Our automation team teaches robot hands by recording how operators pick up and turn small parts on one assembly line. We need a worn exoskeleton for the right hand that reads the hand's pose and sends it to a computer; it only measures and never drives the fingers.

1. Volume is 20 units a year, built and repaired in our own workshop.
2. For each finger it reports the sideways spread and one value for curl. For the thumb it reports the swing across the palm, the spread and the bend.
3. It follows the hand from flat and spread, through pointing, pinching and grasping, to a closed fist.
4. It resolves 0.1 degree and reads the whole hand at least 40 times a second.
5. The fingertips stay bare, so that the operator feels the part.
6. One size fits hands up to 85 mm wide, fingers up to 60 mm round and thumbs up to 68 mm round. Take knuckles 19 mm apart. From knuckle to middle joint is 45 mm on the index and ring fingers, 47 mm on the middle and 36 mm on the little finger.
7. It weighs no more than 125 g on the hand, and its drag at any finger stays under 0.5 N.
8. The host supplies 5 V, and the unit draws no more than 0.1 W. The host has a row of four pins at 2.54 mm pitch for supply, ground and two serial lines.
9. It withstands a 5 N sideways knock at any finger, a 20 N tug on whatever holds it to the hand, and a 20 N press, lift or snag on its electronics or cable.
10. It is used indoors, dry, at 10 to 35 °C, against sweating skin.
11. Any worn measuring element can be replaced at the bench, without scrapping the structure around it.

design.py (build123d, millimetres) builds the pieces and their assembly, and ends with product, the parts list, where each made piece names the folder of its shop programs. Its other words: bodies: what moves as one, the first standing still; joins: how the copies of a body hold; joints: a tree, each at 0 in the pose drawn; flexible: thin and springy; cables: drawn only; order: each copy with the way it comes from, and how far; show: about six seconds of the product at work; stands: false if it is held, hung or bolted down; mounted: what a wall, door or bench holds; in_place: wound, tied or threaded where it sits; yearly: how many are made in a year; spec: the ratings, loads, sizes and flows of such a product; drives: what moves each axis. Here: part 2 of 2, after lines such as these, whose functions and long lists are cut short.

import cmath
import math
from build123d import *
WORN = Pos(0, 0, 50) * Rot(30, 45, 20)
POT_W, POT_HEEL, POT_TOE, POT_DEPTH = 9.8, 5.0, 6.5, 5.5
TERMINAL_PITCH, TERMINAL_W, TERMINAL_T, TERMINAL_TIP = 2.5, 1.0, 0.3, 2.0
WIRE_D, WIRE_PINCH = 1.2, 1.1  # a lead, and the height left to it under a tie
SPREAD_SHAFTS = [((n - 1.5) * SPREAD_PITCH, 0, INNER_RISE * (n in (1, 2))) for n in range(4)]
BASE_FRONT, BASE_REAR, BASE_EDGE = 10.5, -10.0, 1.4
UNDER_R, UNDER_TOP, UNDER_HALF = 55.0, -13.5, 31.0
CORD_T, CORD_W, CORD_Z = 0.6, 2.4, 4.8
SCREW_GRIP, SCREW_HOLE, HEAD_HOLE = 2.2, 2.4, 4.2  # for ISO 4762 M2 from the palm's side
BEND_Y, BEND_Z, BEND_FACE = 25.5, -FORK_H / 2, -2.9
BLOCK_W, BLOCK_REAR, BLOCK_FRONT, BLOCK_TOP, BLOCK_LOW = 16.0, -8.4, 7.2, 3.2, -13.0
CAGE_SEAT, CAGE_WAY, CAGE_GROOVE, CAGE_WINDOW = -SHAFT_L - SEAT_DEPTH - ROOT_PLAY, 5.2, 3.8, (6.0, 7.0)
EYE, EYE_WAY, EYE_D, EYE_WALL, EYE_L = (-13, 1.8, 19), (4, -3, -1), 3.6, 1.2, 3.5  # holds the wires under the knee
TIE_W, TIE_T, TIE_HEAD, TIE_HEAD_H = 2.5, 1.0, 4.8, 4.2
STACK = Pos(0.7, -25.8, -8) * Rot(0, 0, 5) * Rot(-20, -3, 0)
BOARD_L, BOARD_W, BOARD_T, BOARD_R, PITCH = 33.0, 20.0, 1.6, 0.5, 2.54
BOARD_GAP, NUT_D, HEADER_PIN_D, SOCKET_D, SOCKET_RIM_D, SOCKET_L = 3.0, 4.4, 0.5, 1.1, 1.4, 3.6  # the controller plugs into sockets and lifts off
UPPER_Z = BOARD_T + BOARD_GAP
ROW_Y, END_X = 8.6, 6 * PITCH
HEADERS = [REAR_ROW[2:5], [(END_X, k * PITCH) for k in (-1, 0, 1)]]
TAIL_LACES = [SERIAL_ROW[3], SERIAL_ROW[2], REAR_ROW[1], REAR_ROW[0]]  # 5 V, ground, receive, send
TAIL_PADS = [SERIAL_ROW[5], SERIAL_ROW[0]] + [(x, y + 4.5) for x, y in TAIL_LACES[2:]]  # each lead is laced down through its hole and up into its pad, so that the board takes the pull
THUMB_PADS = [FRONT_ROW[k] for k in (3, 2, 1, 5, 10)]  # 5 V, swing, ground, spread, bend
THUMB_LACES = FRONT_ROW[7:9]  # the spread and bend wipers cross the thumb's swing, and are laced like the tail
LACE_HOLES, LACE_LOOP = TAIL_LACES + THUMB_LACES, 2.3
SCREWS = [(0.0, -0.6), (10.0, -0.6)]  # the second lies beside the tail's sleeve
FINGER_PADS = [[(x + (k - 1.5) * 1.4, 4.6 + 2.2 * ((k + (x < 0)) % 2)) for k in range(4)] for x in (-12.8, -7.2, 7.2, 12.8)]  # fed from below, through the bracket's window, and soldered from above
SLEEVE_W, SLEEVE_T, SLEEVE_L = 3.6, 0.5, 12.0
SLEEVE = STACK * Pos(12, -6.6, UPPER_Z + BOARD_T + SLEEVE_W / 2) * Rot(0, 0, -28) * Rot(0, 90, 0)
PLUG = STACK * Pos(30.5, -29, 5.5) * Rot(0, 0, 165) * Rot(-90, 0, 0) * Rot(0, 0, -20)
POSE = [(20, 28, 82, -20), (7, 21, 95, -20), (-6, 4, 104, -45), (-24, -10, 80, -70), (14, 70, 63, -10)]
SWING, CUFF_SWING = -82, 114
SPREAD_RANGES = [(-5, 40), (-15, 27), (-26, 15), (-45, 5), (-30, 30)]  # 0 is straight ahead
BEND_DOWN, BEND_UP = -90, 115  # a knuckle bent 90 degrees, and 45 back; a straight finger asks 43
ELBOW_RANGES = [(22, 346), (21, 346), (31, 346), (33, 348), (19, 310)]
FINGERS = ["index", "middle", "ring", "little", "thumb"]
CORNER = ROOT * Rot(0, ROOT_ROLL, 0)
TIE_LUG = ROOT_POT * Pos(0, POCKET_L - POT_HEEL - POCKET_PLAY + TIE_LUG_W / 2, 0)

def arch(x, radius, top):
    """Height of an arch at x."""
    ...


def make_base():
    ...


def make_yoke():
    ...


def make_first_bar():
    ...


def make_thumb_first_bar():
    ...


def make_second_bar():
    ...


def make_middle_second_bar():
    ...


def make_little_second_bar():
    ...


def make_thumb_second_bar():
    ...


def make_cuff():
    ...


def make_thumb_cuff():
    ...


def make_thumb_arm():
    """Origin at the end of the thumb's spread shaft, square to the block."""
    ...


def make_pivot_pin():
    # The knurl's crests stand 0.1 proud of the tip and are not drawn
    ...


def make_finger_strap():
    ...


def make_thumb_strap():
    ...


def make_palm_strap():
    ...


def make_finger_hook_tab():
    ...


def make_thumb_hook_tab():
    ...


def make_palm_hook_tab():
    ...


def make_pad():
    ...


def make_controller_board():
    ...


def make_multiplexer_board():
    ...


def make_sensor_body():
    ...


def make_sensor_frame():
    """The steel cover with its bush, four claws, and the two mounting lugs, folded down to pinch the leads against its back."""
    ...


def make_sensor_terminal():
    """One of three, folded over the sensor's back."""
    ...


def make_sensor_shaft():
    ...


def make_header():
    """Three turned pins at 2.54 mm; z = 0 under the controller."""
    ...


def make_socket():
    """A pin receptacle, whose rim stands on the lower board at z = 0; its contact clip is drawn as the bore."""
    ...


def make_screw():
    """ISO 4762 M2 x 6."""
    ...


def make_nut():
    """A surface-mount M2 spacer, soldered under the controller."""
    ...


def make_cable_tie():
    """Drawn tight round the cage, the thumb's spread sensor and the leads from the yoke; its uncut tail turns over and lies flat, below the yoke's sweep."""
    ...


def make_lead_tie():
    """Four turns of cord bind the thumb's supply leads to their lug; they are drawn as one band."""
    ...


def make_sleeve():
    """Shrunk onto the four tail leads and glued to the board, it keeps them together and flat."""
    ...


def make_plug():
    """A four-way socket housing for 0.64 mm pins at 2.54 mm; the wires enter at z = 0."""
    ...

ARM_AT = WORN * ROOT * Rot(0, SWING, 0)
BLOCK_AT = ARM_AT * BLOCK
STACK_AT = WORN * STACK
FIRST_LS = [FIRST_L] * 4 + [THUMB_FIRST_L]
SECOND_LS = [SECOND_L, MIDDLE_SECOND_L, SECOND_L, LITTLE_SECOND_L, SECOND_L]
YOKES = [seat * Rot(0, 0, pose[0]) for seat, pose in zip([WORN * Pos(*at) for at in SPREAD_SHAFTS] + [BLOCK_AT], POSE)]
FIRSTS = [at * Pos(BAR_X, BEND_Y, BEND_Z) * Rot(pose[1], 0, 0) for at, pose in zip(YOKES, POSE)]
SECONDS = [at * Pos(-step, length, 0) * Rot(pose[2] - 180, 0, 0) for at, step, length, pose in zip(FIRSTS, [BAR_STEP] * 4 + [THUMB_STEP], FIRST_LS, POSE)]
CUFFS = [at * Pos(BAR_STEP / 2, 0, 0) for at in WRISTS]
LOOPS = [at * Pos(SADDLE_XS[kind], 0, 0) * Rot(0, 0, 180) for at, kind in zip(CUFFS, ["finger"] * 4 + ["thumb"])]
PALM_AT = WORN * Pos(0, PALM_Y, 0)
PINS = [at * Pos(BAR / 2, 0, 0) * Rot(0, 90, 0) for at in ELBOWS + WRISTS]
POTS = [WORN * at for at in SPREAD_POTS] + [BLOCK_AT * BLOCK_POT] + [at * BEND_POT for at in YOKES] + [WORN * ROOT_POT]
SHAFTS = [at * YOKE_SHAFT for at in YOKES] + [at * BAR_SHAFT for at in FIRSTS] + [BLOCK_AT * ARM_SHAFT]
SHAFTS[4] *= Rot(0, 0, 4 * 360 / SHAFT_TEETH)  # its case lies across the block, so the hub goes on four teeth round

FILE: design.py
if __name__ == "__main__":
    yoke, first, second, cuff, pin, finger_strap = make_yoke(), make_first_bar(), make_second_bar(), make_cuff(), make_pivot_pin(), make_finger_strap()
    body, frame, terminal, shaft = make_sensor_body(), make_sensor_frame(), make_sensor_terminal(), make_sensor_shaft()
    finger_tab, header, socket, screw, nut = make_finger_hook_tab(), make_header(), make_socket(), make_screw(), make_nut()
    assembly = Compound(children=[
        WORN * make_base(),  # Base-1
        BLOCK_AT * make_thumb_arm(),  # Thumb arm-1
        *[at * yoke for at in YOKES],  # Yoke
        *[at * first for at in FIRSTS[:4]],  # First bar
        FIRSTS[4] * make_thumb_first_bar(),  # Thumb first bar-1
        *[SECONDS[n] * second for n in (0, 2)],  # Second bar
        SECONDS[1] * make_middle_second_bar(),  # Middle second bar-1
        SECONDS[3] * make_little_second_bar(),  # Little second bar-1
        SECONDS[4] * make_thumb_second_bar(),  # Thumb second bar-1
        *[at * cuff for at in CUFFS[:4]],  # Cuff
        CUFFS[4] * make_thumb_cuff(),  # Thumb cuff-1
        *[at * pin for at in PINS],  # Pivot pin
        *[at * finger_strap for at in LOOPS[:4]],  # Finger strap
        LOOPS[4] * make_thumb_strap(),  # Thumb strap-1
        PALM_AT * make_palm_strap(),  # Palm strap-1
        *[at * finger_tab for at in LOOPS[:4]],  # Finger hook tab
        LOOPS[4] * make_thumb_hook_tab(),  # Thumb hook tab-1
        PALM_AT * make_palm_hook_tab(),  # Palm hook tab-1
        WORN * Pos(0, (BASE_FRONT + BASE_REAR) / 2, UNDER_TOP) * make_pad(),  # Pad-1
        *[at * body for at in POTS],  # Sensor body
        *[at * frame for at in POTS],  # Sensor frame
        *[at * Pos(k * TERMINAL_PITCH, 0, 0) * terminal for at in POTS for k in (-1, 0, 1)],  # Sensor terminal
        *[at * shaft for at in SHAFTS],  # Sensor shaft
        STACK_AT * make_multiplexer_board(),  # Multiplexer board-1
        STACK_AT * Pos(0, 0, UPPER_Z) * make_controller_board(),  # Controller board-1
        *[STACK_AT * Pos(*row[1], UPPER_Z) * Rot(0, 0, turn) * header for row, turn in zip(HEADERS, (0, 90))],  # Header
        *[STACK_AT * Pos(*at, BOARD_T) * socket for row in HEADERS for at in row],  # Socket
        *[STACK_AT * Pos(*at, -SCREW_GRIP) * Rot(180, 0, 0) * screw for at in SCREWS],  # Board screw
        *[STACK_AT * Pos(*at, BOARD_T) * nut for at in SCREWS],  # Board nut
        BLOCK_AT * Pos(0, 0, BLOCK_LOW) * make_cable_tie(),  # Cable tie-1
        WORN * TIE_LUG * Pos(0, 0, CORD_Z) * make_lead_tie(),  # Lead tie-1
        WORN * SLEEVE * make_sleeve(),  # Sleeve-1
        WORN * PLUG * make_plug(),  # Plug-1
    ])


def spot(place, *point):
    return [round(v, 3) for v in (place * Pos(*point)).position]


def way(place, *direction):
    return [round(v, 5) for v in ((place * Pos(*direction)).position - place.position).normalized()]


def wire(colour, *stations):
    """A lead through stations (body, place, point, direction); without a direction it runs on from neighbour to neighbour."""
    points = [Vector(spot(s[1], *s[2])) for s in stations]
    ways = [way(s[1], *s[3]) if len(s) > 3 else [round(v, 5) for v in ((points[k + 1] - points[k]).normalized() + (points[k] - points[k - 1]).normalized()).normalized()]
            for k, s in enumerate(stations)]
    return {"d": WIRE_D, "finish": colour + " plastic", "through": [[s[0], list(p), w] for s, p, w in zip(stations, points, ways)]}


# A sensor's terminals: 1 takes 5 V, 0 is the wiper, -1 is ground; on the thumb's root sensor 1 and -1 change places.
WIRE_Z, WIRE_TOP = -POT_DEPTH - TERMINAL_T - WIRE_D / 2, UPPER_Z + BOARD_T
PINCH_Z, TOE_Y = -POT_DEPTH - WIRE_D / 2, POT_TOE + TERMINAL_T + WIRE_D / 2
COLOURS = {1: "#c01848", 0: "black", -1: "black"}
ON, BACK, UP, DOWN = (0, 1, 0), (0, -1, 0), (0, 0, 1), (0, 0, -1)


def from_bend_sensor(n, k):
    """From terminal k, under the folded lugs."""
    body, pot = FINGERS[n] + " yoke", POTS[5 + n]
    return [(body, pot, (k * TERMINAL_PITCH, 3.5, WIRE_Z), BACK), (body, pot, (k * TERMINAL_PITCH, -1.5, PINCH_Z), BACK)]


def finger_wires(n):
    """The bend sensor's leads loop under the yoke to the spread sensor; four leads go on to the multiplexer."""
    body, pot, (x, _, z) = FINGERS[n] + " yoke", POTS[n], SPREAD_SHAFTS[n]
    middle = (STACK * Pos(sum(p[0] for p in FINGER_PADS[n]) / 4, BOARD_W / 2, BOARD_T)).position
    lean, outer = (middle.X - x) / 14, n in (0, 3)

    def loop(k):
        return from_bend_sensor(n, k) + [(body, YOKES[n], (-7.8, 16.2, -8.8 - 1.5 * k)),
                                         (body, YOKES[n], (POSE[n][0] / 10 - 3 - 0.6 * k, 14, -12.6 - 1.5 * k), (0.55 + POSE[n][0] / 100, -0.25, -0.8))]

    def to_pad(slot):
        """Through the gallery, then over the pad into the bracket's window, and up into the lower board."""
        (pad_x, pad_y), step = FINGER_PADS[n][slot], slot - 1.5
        pad = (STACK * Pos(pad_x, pad_y)).position
        low = max(arch(pad.X, UNDER_R, UNDER_TOP) + WIRE_D / 2, pad.Z - 2.8)
        if outer:
            sag = [("base", WORN, (x + 0.65 * (middle.X - x) + 1.2 * step, -8.6 + 0.8 * step * lean, -15.3), (1.2 * lean, -1, 0.25)), ("base", WORN, (pad.X - 0.5 * lean, pad.Y + 4.4, low - 0.2), (0.15 * lean, -1, 0.15))]
        else:
            sag = [("base", WORN, (pad.X - lean / 2, pad.Y + 1.8 * (pad.Z - low), low), (0.35 * lean, -1, 0))]
        return sag + [("base", WORN, tuple(pad), (0, -0.6, 1))]

    leads = [wire(COLOURS[k], *loop(k), ("base", pot, (1.8 * k, -7.5, WIRE_Z - 2 - 0.3 * k), (0, 1, 0)), ("base", pot, (k * TERMINAL_PITCH, -0.5, PINCH_Z), ON),
                  ("base", pot, (k * TERMINAL_PITCH, 3, WIRE_Z), ON)) for k in (1, -1)]
    leads.append(wire("black", *loop(0), ("base", pot, (-0.4, -7.5, WIRE_Z - 2.2), ON), ("base", pot, (-TERMINAL_PITCH / 2, -0.5, PINCH_Z), ON),
                      ("base", pot, (-TERMINAL_PITCH / 2, 3, WIRE_Z), (-0.3 * lean, 1, -0.15)), *to_pad(2)))
    return leads + [wire(COLOURS[k], ("base", pot, (k * TERMINAL_PITCH, 4, WIRE_Z), (-0.8 * lean, 1, -0.15)), *to_pad(slot)) for k, slot in ((1, 0), (0, 1), (-1, 3))]


def laced(pad, hole):
    """From its pad in a loop under the controller, and up through its lacing hole."""
    middle, run = [(a + b) / 2 for a, b in zip(pad, hole)], [b - a for a, b in zip(pad, hole)]
    return [("base", STACK_AT, (*pad, UPPER_Z), DOWN), ("base", STACK_AT, (*middle, UPPER_Z - LACE_LOOP), (*run, 0)), ("base", STACK_AT, (*hole, UPPER_Z), UP), ("base", STACK_AT, (*hole, WIRE_TOP), UP)]


def backward(stations):
    return [(*s[:3], [-v for v in s[3]]) for s in reversed(stations)]


def thumb_wires():
    """Supply and ground pass from sensor to sensor; the three wipers go to the controller's own inputs."""
    arm, yoke, root, block, lug = "thumb arm", "thumb yoke", POTS[10], POTS[4], WORN * TIE_LUG

    def from_yoke(k):
        """From the bend sensor's lugs in a loop to the block, down its groove under the cable tie, and round into the cage."""
        x, y = -BLOCK_W / 2 - WIRE_D / 2, k * TERMINAL_PITCH / 2
        return from_bend_sensor(4, k) + [(yoke, YOKES[4], (-13.4 + k, 13.5, -16.4 - k), (-0.25, -1, 0.2)), (arm, BLOCK_AT, (-13.4 + 0.9 * k, 2.5 + y, -8.6), (1, -0.8, 0.3)),
                                         (arm, BLOCK_AT, (x, y, BLOCK_LOW), DOWN), (arm, BLOCK_AT, (x, y, BLOCK_LOW - TIE_W + 0.4), DOWN),
                                         (arm, BLOCK_AT, (x + 3.2, 1.3 * y, CAGE_SEAT - 2.4), (1, 0.2 * k, 0))]

    def from_block(k):
        """From terminal k under the spread sensor's lugs, and out of the cage below the tie's tail."""
        lane = k * (CAGE_WAY - WIRE_D) / 2
        return [(arm, block, (k * TERMINAL_PITCH, 3, WIRE_Z), (-0.15 * k, -1, 0.1)), (arm, block, (lane, -1.5, PINCH_Z), BACK), (arm, block, (lane, -10, WIRE_Z - 0.8), BACK)]

    def along_arm(u, v):
        """Through the eye to the hub; u and v place a lead in the bundle."""
        return [(arm, ARM_AT * Plane(EYE, z_dir=EYE_WAY, x_dir=(1, 0, 4)).location, (u, -v, 0), UP), (arm, ARM_AT, (-4.8 + 2 * u, -2.3 + v, 12))]

    def to_board(n):
        pad, hole, lift = THUMB_PADS[3 + n], THUMB_LACES[n], WIRE_D * n
        return [("base", STACK_AT, (-21.5 - lift, 3, 9.5 + lift)), ("base", STACK_AT, ((hole[0] - 24) / 2, ROW_Y - 1, 11.5 + lift)),
                ("base", STACK_AT, (hole[0] - 4.6 - lift, ROW_Y, WIRE_TOP + 4.6 + lift), (1, 0.05, -0.05)), *backward(laced(pad, hole))]

    leads = []
    for k in (1, -1):
        bound = [("base", lug, (-WIRE_D / 2, -k * WIRE_D / 2, CORD_Z + end * CORD_W), DOWN) for end in (0.5, -0.5)]
        leads.append(wire(COLOURS[k], *from_yoke(k), (arm, block, (k * TERMINAL_PITCH, 2.2, WIRE_Z - 0.2), (0.3 * k, -0.5, 1))))
        leads.append(wire(COLOURS[k], *from_block(k), *along_arm(0.65, 0.65 * k), (arm, ARM_AT, (2.4 + 0.7 * k, -2.2, 1.5)), *bound,
                          ("base", root, (-1.3 - 0.4 * k, 8.2 - 0.6 * k, -0.7 + 0.5 * k), (0, 0, -1)), ("base", root, (-k * TERMINAL_PITCH, TOE_Y, -4 + 0.2 * k), (0.45 - 0.55 * k, -0.2 + 0.2 * k, -0.6 - 0.4 * k))))
    leads.append(wire("black", *from_block(0), *along_arm(-0.65, -0.65), (arm, ARM_AT, (-2.4, -4.4, 1.5)), (arm, ARM_AT, (5, -3.2, -4.7)), *to_board(0)))
    leads.append(wire("black", *from_yoke(0), (arm, block, (WIRE_D / 2, -10, WIRE_Z - 2), BACK), *along_arm(-0.65, 0.65), (arm, ARM_AT, (-1.6, -3.4, 1.5)), (arm, ARM_AT, (5, -2, -4)), *to_board(1)))
    for k, pad in zip((1, 0, -1), THUMB_PADS):
        leads.append(wire(COLOURS[k], ("base", root, (-k * TERMINAL_PITCH, TOE_Y, -5), (0.3 * k - 0.3, 1, 0)), ("base", STACK_AT, (-18, 11.4, 11.4 + 1.1 * k)), ("base", STACK_AT, (*pad, WIRE_TOP), (0.7, -0.4, -1))))
    return leads


def tail_wires():
    """5 V, ground and the two serial lines: from their pads under the board, up through the lacing holes, and through the sleeve to the plug."""
    leads = zip((COLOURS[1], "#8a6a4a", "#e0604a", "#e6d030"), TAIL_PADS, TAIL_LACES, ((-0.65, 0.65), (0.65, 0.65), (-0.65, -0.65), (0.65, -0.65)))
    return [wire(colour, *laced(pad, (x, y)), ("base", STACK_AT, (x + 6, y * 0.8 - 0.5, WIRE_TOP + 3.6 - u), (1, -0.05, 0)),
                 ("base", WORN * SLEEVE, (u, v, 0), (0, 0, 1)), ("base", WORN * SLEEVE, (u, v, SLEEVE_L), (0, 0, 1)),
                 ("base", WORN * PLUG, ((k - 1.5) * PITCH, 0, 2.5), (0, 0, 1))) for k, (colour, pad, (x, y), (u, v)) in enumerate(leads)]


def sensor_case(n):
    return [f"Sensor body-{n}", f"Sensor frame-{n}"] + [f"Sensor terminal-{3 * n - k}" for k in (2, 1, 0)]


def sensor_step(n, side=-1):
    return {"put": sensor_case(n) + [f"Sensor shaft-{n}"], "from": way(POTS[n - 1], 0, 0, side), "travel": 22}


YOKE_NAMES, CUFF_NAMES = [f"Yoke-{n}" for n in range(1, 6)], [f"Cuff-{n}" for n in range(1, 5)] + ["Thumb cuff-1"]
FIRST_NAMES = [f"First bar-{n}" for n in range(1, 5)] + ["Thumb first bar-1"]
SECOND_NAMES = ["Second bar-1", "Middle second bar-1", "Second bar-2", "Little second bar-1", "Thumb second bar-1"]
STRAP_NAMES = [f"Finger strap-{n}" for n in range(1, 5)] + ["Thumb strap-1"]
TAB_NAMES = [f"Finger hook tab-{n}" for n in range(1, 5)] + ["Thumb hook tab-1"]
SOCKET_NAMES = [f"Socket-{n}" for n in range(1, 7)]
SENSOR = "rotary potentiometer RV09 10 kohm linear 0.05 W, 300 deg, 6 mm knurled shaft"

bodies = {"base": ["Base-1"], "thumb arm": ["Thumb arm-1", "Sensor shaft-11", "Cable tie-1"] + sensor_case(5)}
# The wearer's fingers, strapped in the cuffs, hold every joint; off the hand the free hinges hang loose
joints = [{"name": "thumb swing", "type": "hinge", "on": "base", "moves": "thumb arm", "at": spot(ARM_AT, 0, 0, 0), "axis": way(ARM_AT, 0, 1, 0), "range": [-45, 25], "holds_by": "hand"}]
# The splines carry the torque; a drop of low-strength locker for plastics takes up their play and holds each hub with about 50 N.
# Glue on sensors and sleeve is low-melt, so that a worn sensor is freed and drawn out of its hub; it fills the pockets' play. The pad is self-adhesive.
joins = [["Sensor shaft-11", "Thumb arm-1", "glue"], ["Sensor frame-11", "Base-1", "glue"], ["Cable tie-1", "Thumb arm-1", "tie"], ["Cable tie-1", "Sensor frame-5", "tie"],
         ["Lead tie-1", "Base-1", "tie"], ["Pad-1", "Base-1", "glue"], ["Palm strap-1", "Base-1", "sew"], ["Palm hook tab-1", "Palm strap-1", "sew"], ["Sleeve-1", "Controller board-1", "glue"],
         *[[f"{name}-{n}", "Controller board-1", "solder"] for name in ("Board nut", "Header") for n in (1, 2)],
         *[[name, "Multiplexer board-1", "solder"] for name in SOCKET_NAMES]]
chains = []
for n, name in enumerate(FINGERS):
    thumb, (spread, bend, angle, pitch) = name == "thumb", POSE[n]
    elbow_pin, cuff_pin, pin_holder = f"Pivot pin-{n + 1}", f"Pivot pin-{n + 6}", FIRST_NAMES[n] if thumb else SECOND_NAMES[n]
    bodies[name + " yoke"] = [YOKE_NAMES[n], f"Sensor shaft-{n + 1}"] + sensor_case(n + 6)
    bodies[name + " first bar"] = [FIRST_NAMES[n], f"Sensor shaft-{n + 6}"] + [elbow_pin] * thumb
    bodies[name + " second bar"] = [SECOND_NAMES[n], cuff_pin] + [elbow_pin] * (not thumb)
    bodies[name + " cuff"] = [CUFF_NAMES[n], STRAP_NAMES[n], TAB_NAMES[n]]
    across, upright = way(YOKES[n], 1, 0, 0), bend + angle - pitch - 90
    # A finger spreads fully only where its neighbours make way, and its elbow opens as it bends.
    joints += [
        {"name": name + " spread", "type": "hinge", "on": "thumb arm" if thumb else "base", "moves": name + " yoke", "at": spot(YOKES[n], 0, 0, 0), "axis": way(YOKES[n], 0, 0, 1),
         "range": [end - spread for end in SPREAD_RANGES[n]], "holds_by": "hand",
         "after": {} if thumb else {FINGERS[k] + " spread": SPREAD_RANGES[k][k < n] - POSE[k][0] for k in (0, 3, 1, 2) if k != n}},
        {"name": name + " bend", "type": "hinge", "on": name + " yoke", "moves": name + " first bar", "at": spot(FIRSTS[n], 0, 0, 0), "axis": across,
         "range": [-bend, 90 - bend] if thumb else [BEND_DOWN - bend, BEND_UP - bend], "holds_by": "hand", "after": {name + " elbow": 135 - angle}},
        {"name": name + " elbow", "type": "hinge", "on": name + " first bar", "moves": name + " second bar", "at": spot(SECONDS[n], 0, 0, 0), "axis": across,
         "range": [end - angle for end in ELBOW_RANGES[n]], "holds_by": "hand"},
        {"name": name + " cuff", "type": "hinge", "on": name + " second bar", "moves": name + " cuff", "at": spot(CUFFS[n], 0, 0, 0), "axis": across,
         "range": [upright - CUFF_SWING, upright + CUFF_SWING], "holds_by": "hand"}]
    joins += [[f"Sensor shaft-{n + 1}", YOKE_NAMES[n], "glue"], [f"Sensor shaft-{n + 6}", FIRST_NAMES[n], "glue"],
              [f"Sensor frame-{n + 1}", "Thumb arm-1" if thumb else "Base-1", "glue"], [f"Sensor frame-{n + 6}", YOKE_NAMES[n], "glue"],
              [elbow_pin, pin_holder, "press"], [cuff_pin, SECOND_NAMES[n], "press"], [STRAP_NAMES[n], CUFF_NAMES[n], "sew"], [TAB_NAMES[n], STRAP_NAMES[n], "sew"]]
    # Each hub slides on to its shaft's collar, with link and shaft both at mid-travel.
    chains.append({"group": name + " chain", "steps": [
        {"put": [YOKE_NAMES[n]]},
        {"put": [FIRST_NAMES[n]], "from": way(YOKES[n], 0, 1, 0), "travel": 20},
        sensor_step(n + 6),
        *[sensor_step(5)] * thumb,
        {"put": [SECOND_NAMES[n]], "from": way(YOKES[n], -1, 0, 0), "travel": 15},
        {"put": [elbow_pin], "from": way(PINS[n], 0, 0, 1), "travel": 15},
        {"put": [CUFF_NAMES[n]], "from": way(PINS[n + 5], 0, 0, 1), "travel": 25},
        {"put": [cuff_pin], "from": way(PINS[n + 5], 0, 0, 1), "travel": 20},
        {"put": [STRAP_NAMES[n]], "in_place": "threaded"},
        {"put": [TAB_NAMES[n]], "from": way(LOOPS[n], 0, 1, 0), "travel": 15}]})


# The wearer's fingers, from each spread shaft: the knuckle (y, z), its first segment, and the second up to the cuff.
# A chain follows its finger until the straight second bar lies on the middle joint: knuckle and middle joint at 0 and 100, 50 and 55, or 90 and 20 degrees.
# That is an open grasp, a pinch or a hook, but no tight fist. Closed fingers stand 3 degrees apart, where their cuffs touch.
KNUCKLES, CUFF_OVER_BONE = [((17, -31), 45, 18), ((18, -33), 47, 19), ((17, -33), 45, 18), ((14, -31), 36, 15)], 15


def curl(n, knuckle, middle, spread):
    """The joint values of chain n when its finger is bent so far at the knuckle and at the middle joint, and spread so far from straight ahead."""
    (y, z), near, far = KNUCKLES[n]
    pitch, first, second = -knuckle - middle, FIRST_LS[n], SECOND_LS[n]
    cuff = complex(y - BEND_Y, z - BEND_Z) + cmath.rect(near, math.radians(-knuckle)) + complex(far, CUFF_OVER_BONE) * cmath.rect(1, math.radians(pitch))
    angle = math.degrees(math.acos((first ** 2 + second ** 2 - abs(cuff) ** 2) / (2 * first * second)))
    bend = math.degrees(cmath.phase(cuff) + math.acos((first ** 2 + abs(cuff) ** 2 - second ** 2) / (2 * first * abs(cuff))))
    d_bend, d_angle, d_pitch = bend - POSE[n][1], angle - POSE[n][2], pitch - POSE[n][3]
    return {f"{FINGERS[n]} {joint}": round(value) for joint, value in (("spread", spread - POSE[n][0]), ("bend", d_bend), ("elbow", d_angle), ("cuff", d_pitch - d_bend - d_angle))}


def gesture(fingers, thumb, seconds):
    move = {key: value for n, finger in enumerate(fingers) for key, value in curl(n, *finger).items()}
    return {"move": move | {"thumb " + joint: value for joint, value in zip(("swing", "spread", "bend", "elbow", "cuff"), thumb)}, "seconds": seconds}


def folder(name):
    return name.lower().replace(" ", "_")


GREEN = "#2fb455 plastic"
product = {
    "name": "Hand exoskeleton",
    "yearly": 20,
    "pieces": {
        **{name: {"folder": folder(name), "material": "PLA", "finish": GREEN} for name in
           ("Base", "Thumb arm", "Yoke", "First bar", "Thumb first bar", "Second bar", "Middle second bar", "Little second bar", "Thumb second bar", "Cuff", "Thumb cuff")},
        # The straps are nylon loop tape and the tabs nylon hook tape
        **{name: {"folder": folder(name), "material": "fabric", "finish": "black fabric"} for name in
           ("Finger strap", "Thumb strap", "Palm strap", "Finger hook tab", "Thumb hook tab", "Palm hook tab")},
        "Pad": {"folder": "pad", "material": "foam", "finish": "black foam"},
        "Pivot pin": {"folder": "pivot_pin", "material": "stainless steel 303", "finish": "stainless steel"},
        "Controller board": {"folder": "controller_board", "material": "FR4", "finish": "#16305e plastic"},
        "Multiplexer board": {"folder": "multiplexer_board", "material": "FR4", "finish": "#16305e plastic"},
        "Sensor body": {"bought": SENSOR, "material": "PBT-GF30", "finish": "black plastic", "grams": 0.8},
        "Sensor frame": {"bought": SENSOR, "material": "steel DC01", "finish": "nickel", "grams": 0.9},
        "Sensor terminal": {"bought": SENSOR, "material": "brass C260", "finish": "nickel"},
        "Sensor shaft": {"bought": SENSOR, "material": "PA6", "finish": "black plastic", "grams": 0.5},
        "Header": {"bought": "turned-pin header 1 x 3, 2.54 mm, 3 A", "material": "brass C260", "finish": "black plastic", "grams": 0.15},
        "Socket": {"bought": "solder-in pin receptacle for 0.5 mm pins, 3 A", "material": "brass C360", "finish": "nickel"},
        "Board screw": {"bought": "ISO4762 M2x6"},  # with thread lock
        "Board nut": {"bought": "surface-mount spacer nut M2 x 3, tinned", "material": "brass C360", "finish": "nickel",
                      "threads": [{"male": False, "d": 2, "pitch": 0.4, "from": [0, 0, 0], "to": [0, 0, BOARD_GAP]}]},
        "Cable tie": {"bought": "nylon cable tie 2.5 x 100", "material": "PA6", "finish": "white plastic", "grams": 0.3, "flexible": True},
        "Lead tie": {"bought": "waxed nylon lacing cord 0.6 mm, 80 long", "material": "PA6", "finish": "white fabric", "grams": 0.03, "flexible": True},
        "Sleeve": {"bought": "heat-shrink sleeve 4.8 mm, 12 long", "material": "rubber", "finish": "black rubber", "grams": 0.1},
        "Plug": {"bought": "keyed crimp plug 1 x 4, 2.54 mm, 3 A", "material": "PA6", "finish": "black plastic", "grams": 0.6}},
    "bodies": bodies,
    "joins": joins,
    "joints": joints,
    "drives": [],  # passive: the wearer's fingers move every axis
    # Finger sensors 1 to 4 and 6 to 9: four leads a finger to the multiplexer's J1 to J4, and through the header to input ADC6.
    # Thumb sensors 11, 5 and 10: five leads to the controller's J2, inputs ADC2, ADC1 and ADC0. The tail carries the serial line.
    # Sixteen samples a channel resolve 0.07 degrees, 50 times a second.
    # A lead that crosses a joint is gripped on both sides, short of its solder: by a sensor's folded lugs, the cable tie, the lead tie or a lacing hole.
    "cables": [lead for n in range(4) for lead in finger_wires(n)] + thumb_wires() + tail_wires(),
    "order": [
        *chains,
        {"group": "thumb", "steps": [
            {"put": ["Thumb arm-1"]},
            {"put": ["@thumb chain"], "from": way(BLOCK_AT, 0, 1, 0), "travel": 20},
            {"put": ["Cable tie-1"], "in_place": "tied"}]},
        {"group": "multiplexer", "steps": [
            {"put": ["Multiplexer board-1"]},
            {"put": SOCKET_NAMES, "from": way(STACK_AT, 0, 0, 1), "travel": 15}]},
        {"group": "controller", "steps": [
            {"put": ["Controller board-1"]},
            {"put": ["Board nut-1", "Board nut-2", "Header-1", "Header-2"], "from": way(STACK_AT, 0, 0, -1), "travel": 15},
            {"put": ["Sleeve-1"], "from": way(STACK_AT, 0, 0, 1), "travel": 15}]},
        {"put": ["Base-1"]},
        # The spread and root sensors get their leads on the bench; the other ends are soldered later, on the bare backs of the bend sensors and on the boards.
        *[sensor_step(n, 1) for n in range(1, 5)],
        {**sensor_step(11), "from": way(WORN * CORNER, 0, 0, 1)},
        *[{"put": [f"@{name} chain"], "from": way(WORN, 0, 0, 1), "travel": 40} for name in ("index", "little", "ring", "middle")],
        {"put": ["@thumb"], "from": way(ARM_AT, 0, -1, 0), "travel": 20},
        {"put": ["Lead tie-1"], "in_place": "tied"},
        # The finger leads are soldered while the multiplexer lies open; the controller is then plugged on, and two screws hold both.
        *[{"put": [group], "from": way(STACK_AT, 0, 0, 1), "travel": 25} for group in ("@multiplexer", "@controller")],
        {"put": ["Board screw-1", "Board screw-2"], "from": way(STACK_AT, 0, 0, -1), "travel": 20},
        {"put": ["Plug-1"], "from": way(STACK_AT, 0, -1, 0), "travel": 25},
        {"put": ["Pad-1"], "from": way(WORN, 0, 0, -1), "travel": 30},
        {"put": ["Palm strap-1"], "in_place": "threaded"},
        {"put": ["Palm hook tab-1"], "from": way(WORN, 0, 1, 0), "travel": 15}],
    "show": [gesture([(3, 3, 35), (3, 3, 12), (3, 3, -11), (3, 3, -39)], (12, 14, 8, -8, 5), 1.0),
             gesture([(3, 3, 5), (3, 3, 2), (3, 3, -2), (3, 3, -5)], (8, 5, 4, -4, 2), 0.9),
             gesture([(50, 50, 9), (50, 50, 3), (50, 50, -3), (55, 60, -9)], (-8, 5, -25, 25, -25), 1.5),
             gesture([(3, 5, 10), (50, 50, 3), (50, 50, -3), (55, 60, -9)], (5, 0, -5, 5, 0), 0.9),
             gesture([(40, 40, 16), (10, 15, 5), (5, 10, -6), (5, 5, -20)], (-18, -10, -27, 27, -22), 1.2),
             {"move": {joint["name"]: 0 for joint in joints}, "seconds": 1.0}],
    "spec": {"grams": 100, "volts": 5, "watts": 0.1,
             "loads": [{"on": name, "newtons": 0.5, "way": way(at, 0, 0, -1)} for name, at in zip(CUFF_NAMES, CUFFS)]
             + [{"joint": name + " elbow", "newtons": 5} for name in FINGERS]  # a finger that pushes a blocked chain
             + [{"on": "Controller board-1", "newtons": 20, "way": way(STACK_AT, 0, 0, -1), "at": spot(STACK_AT, 0, -ROW_Y, WIRE_TOP)}]},  # a hand that presses on the boards
    "stands": False,
    "mounted": ["Base-1"],  # strapped to the back of the wearer's hand
}
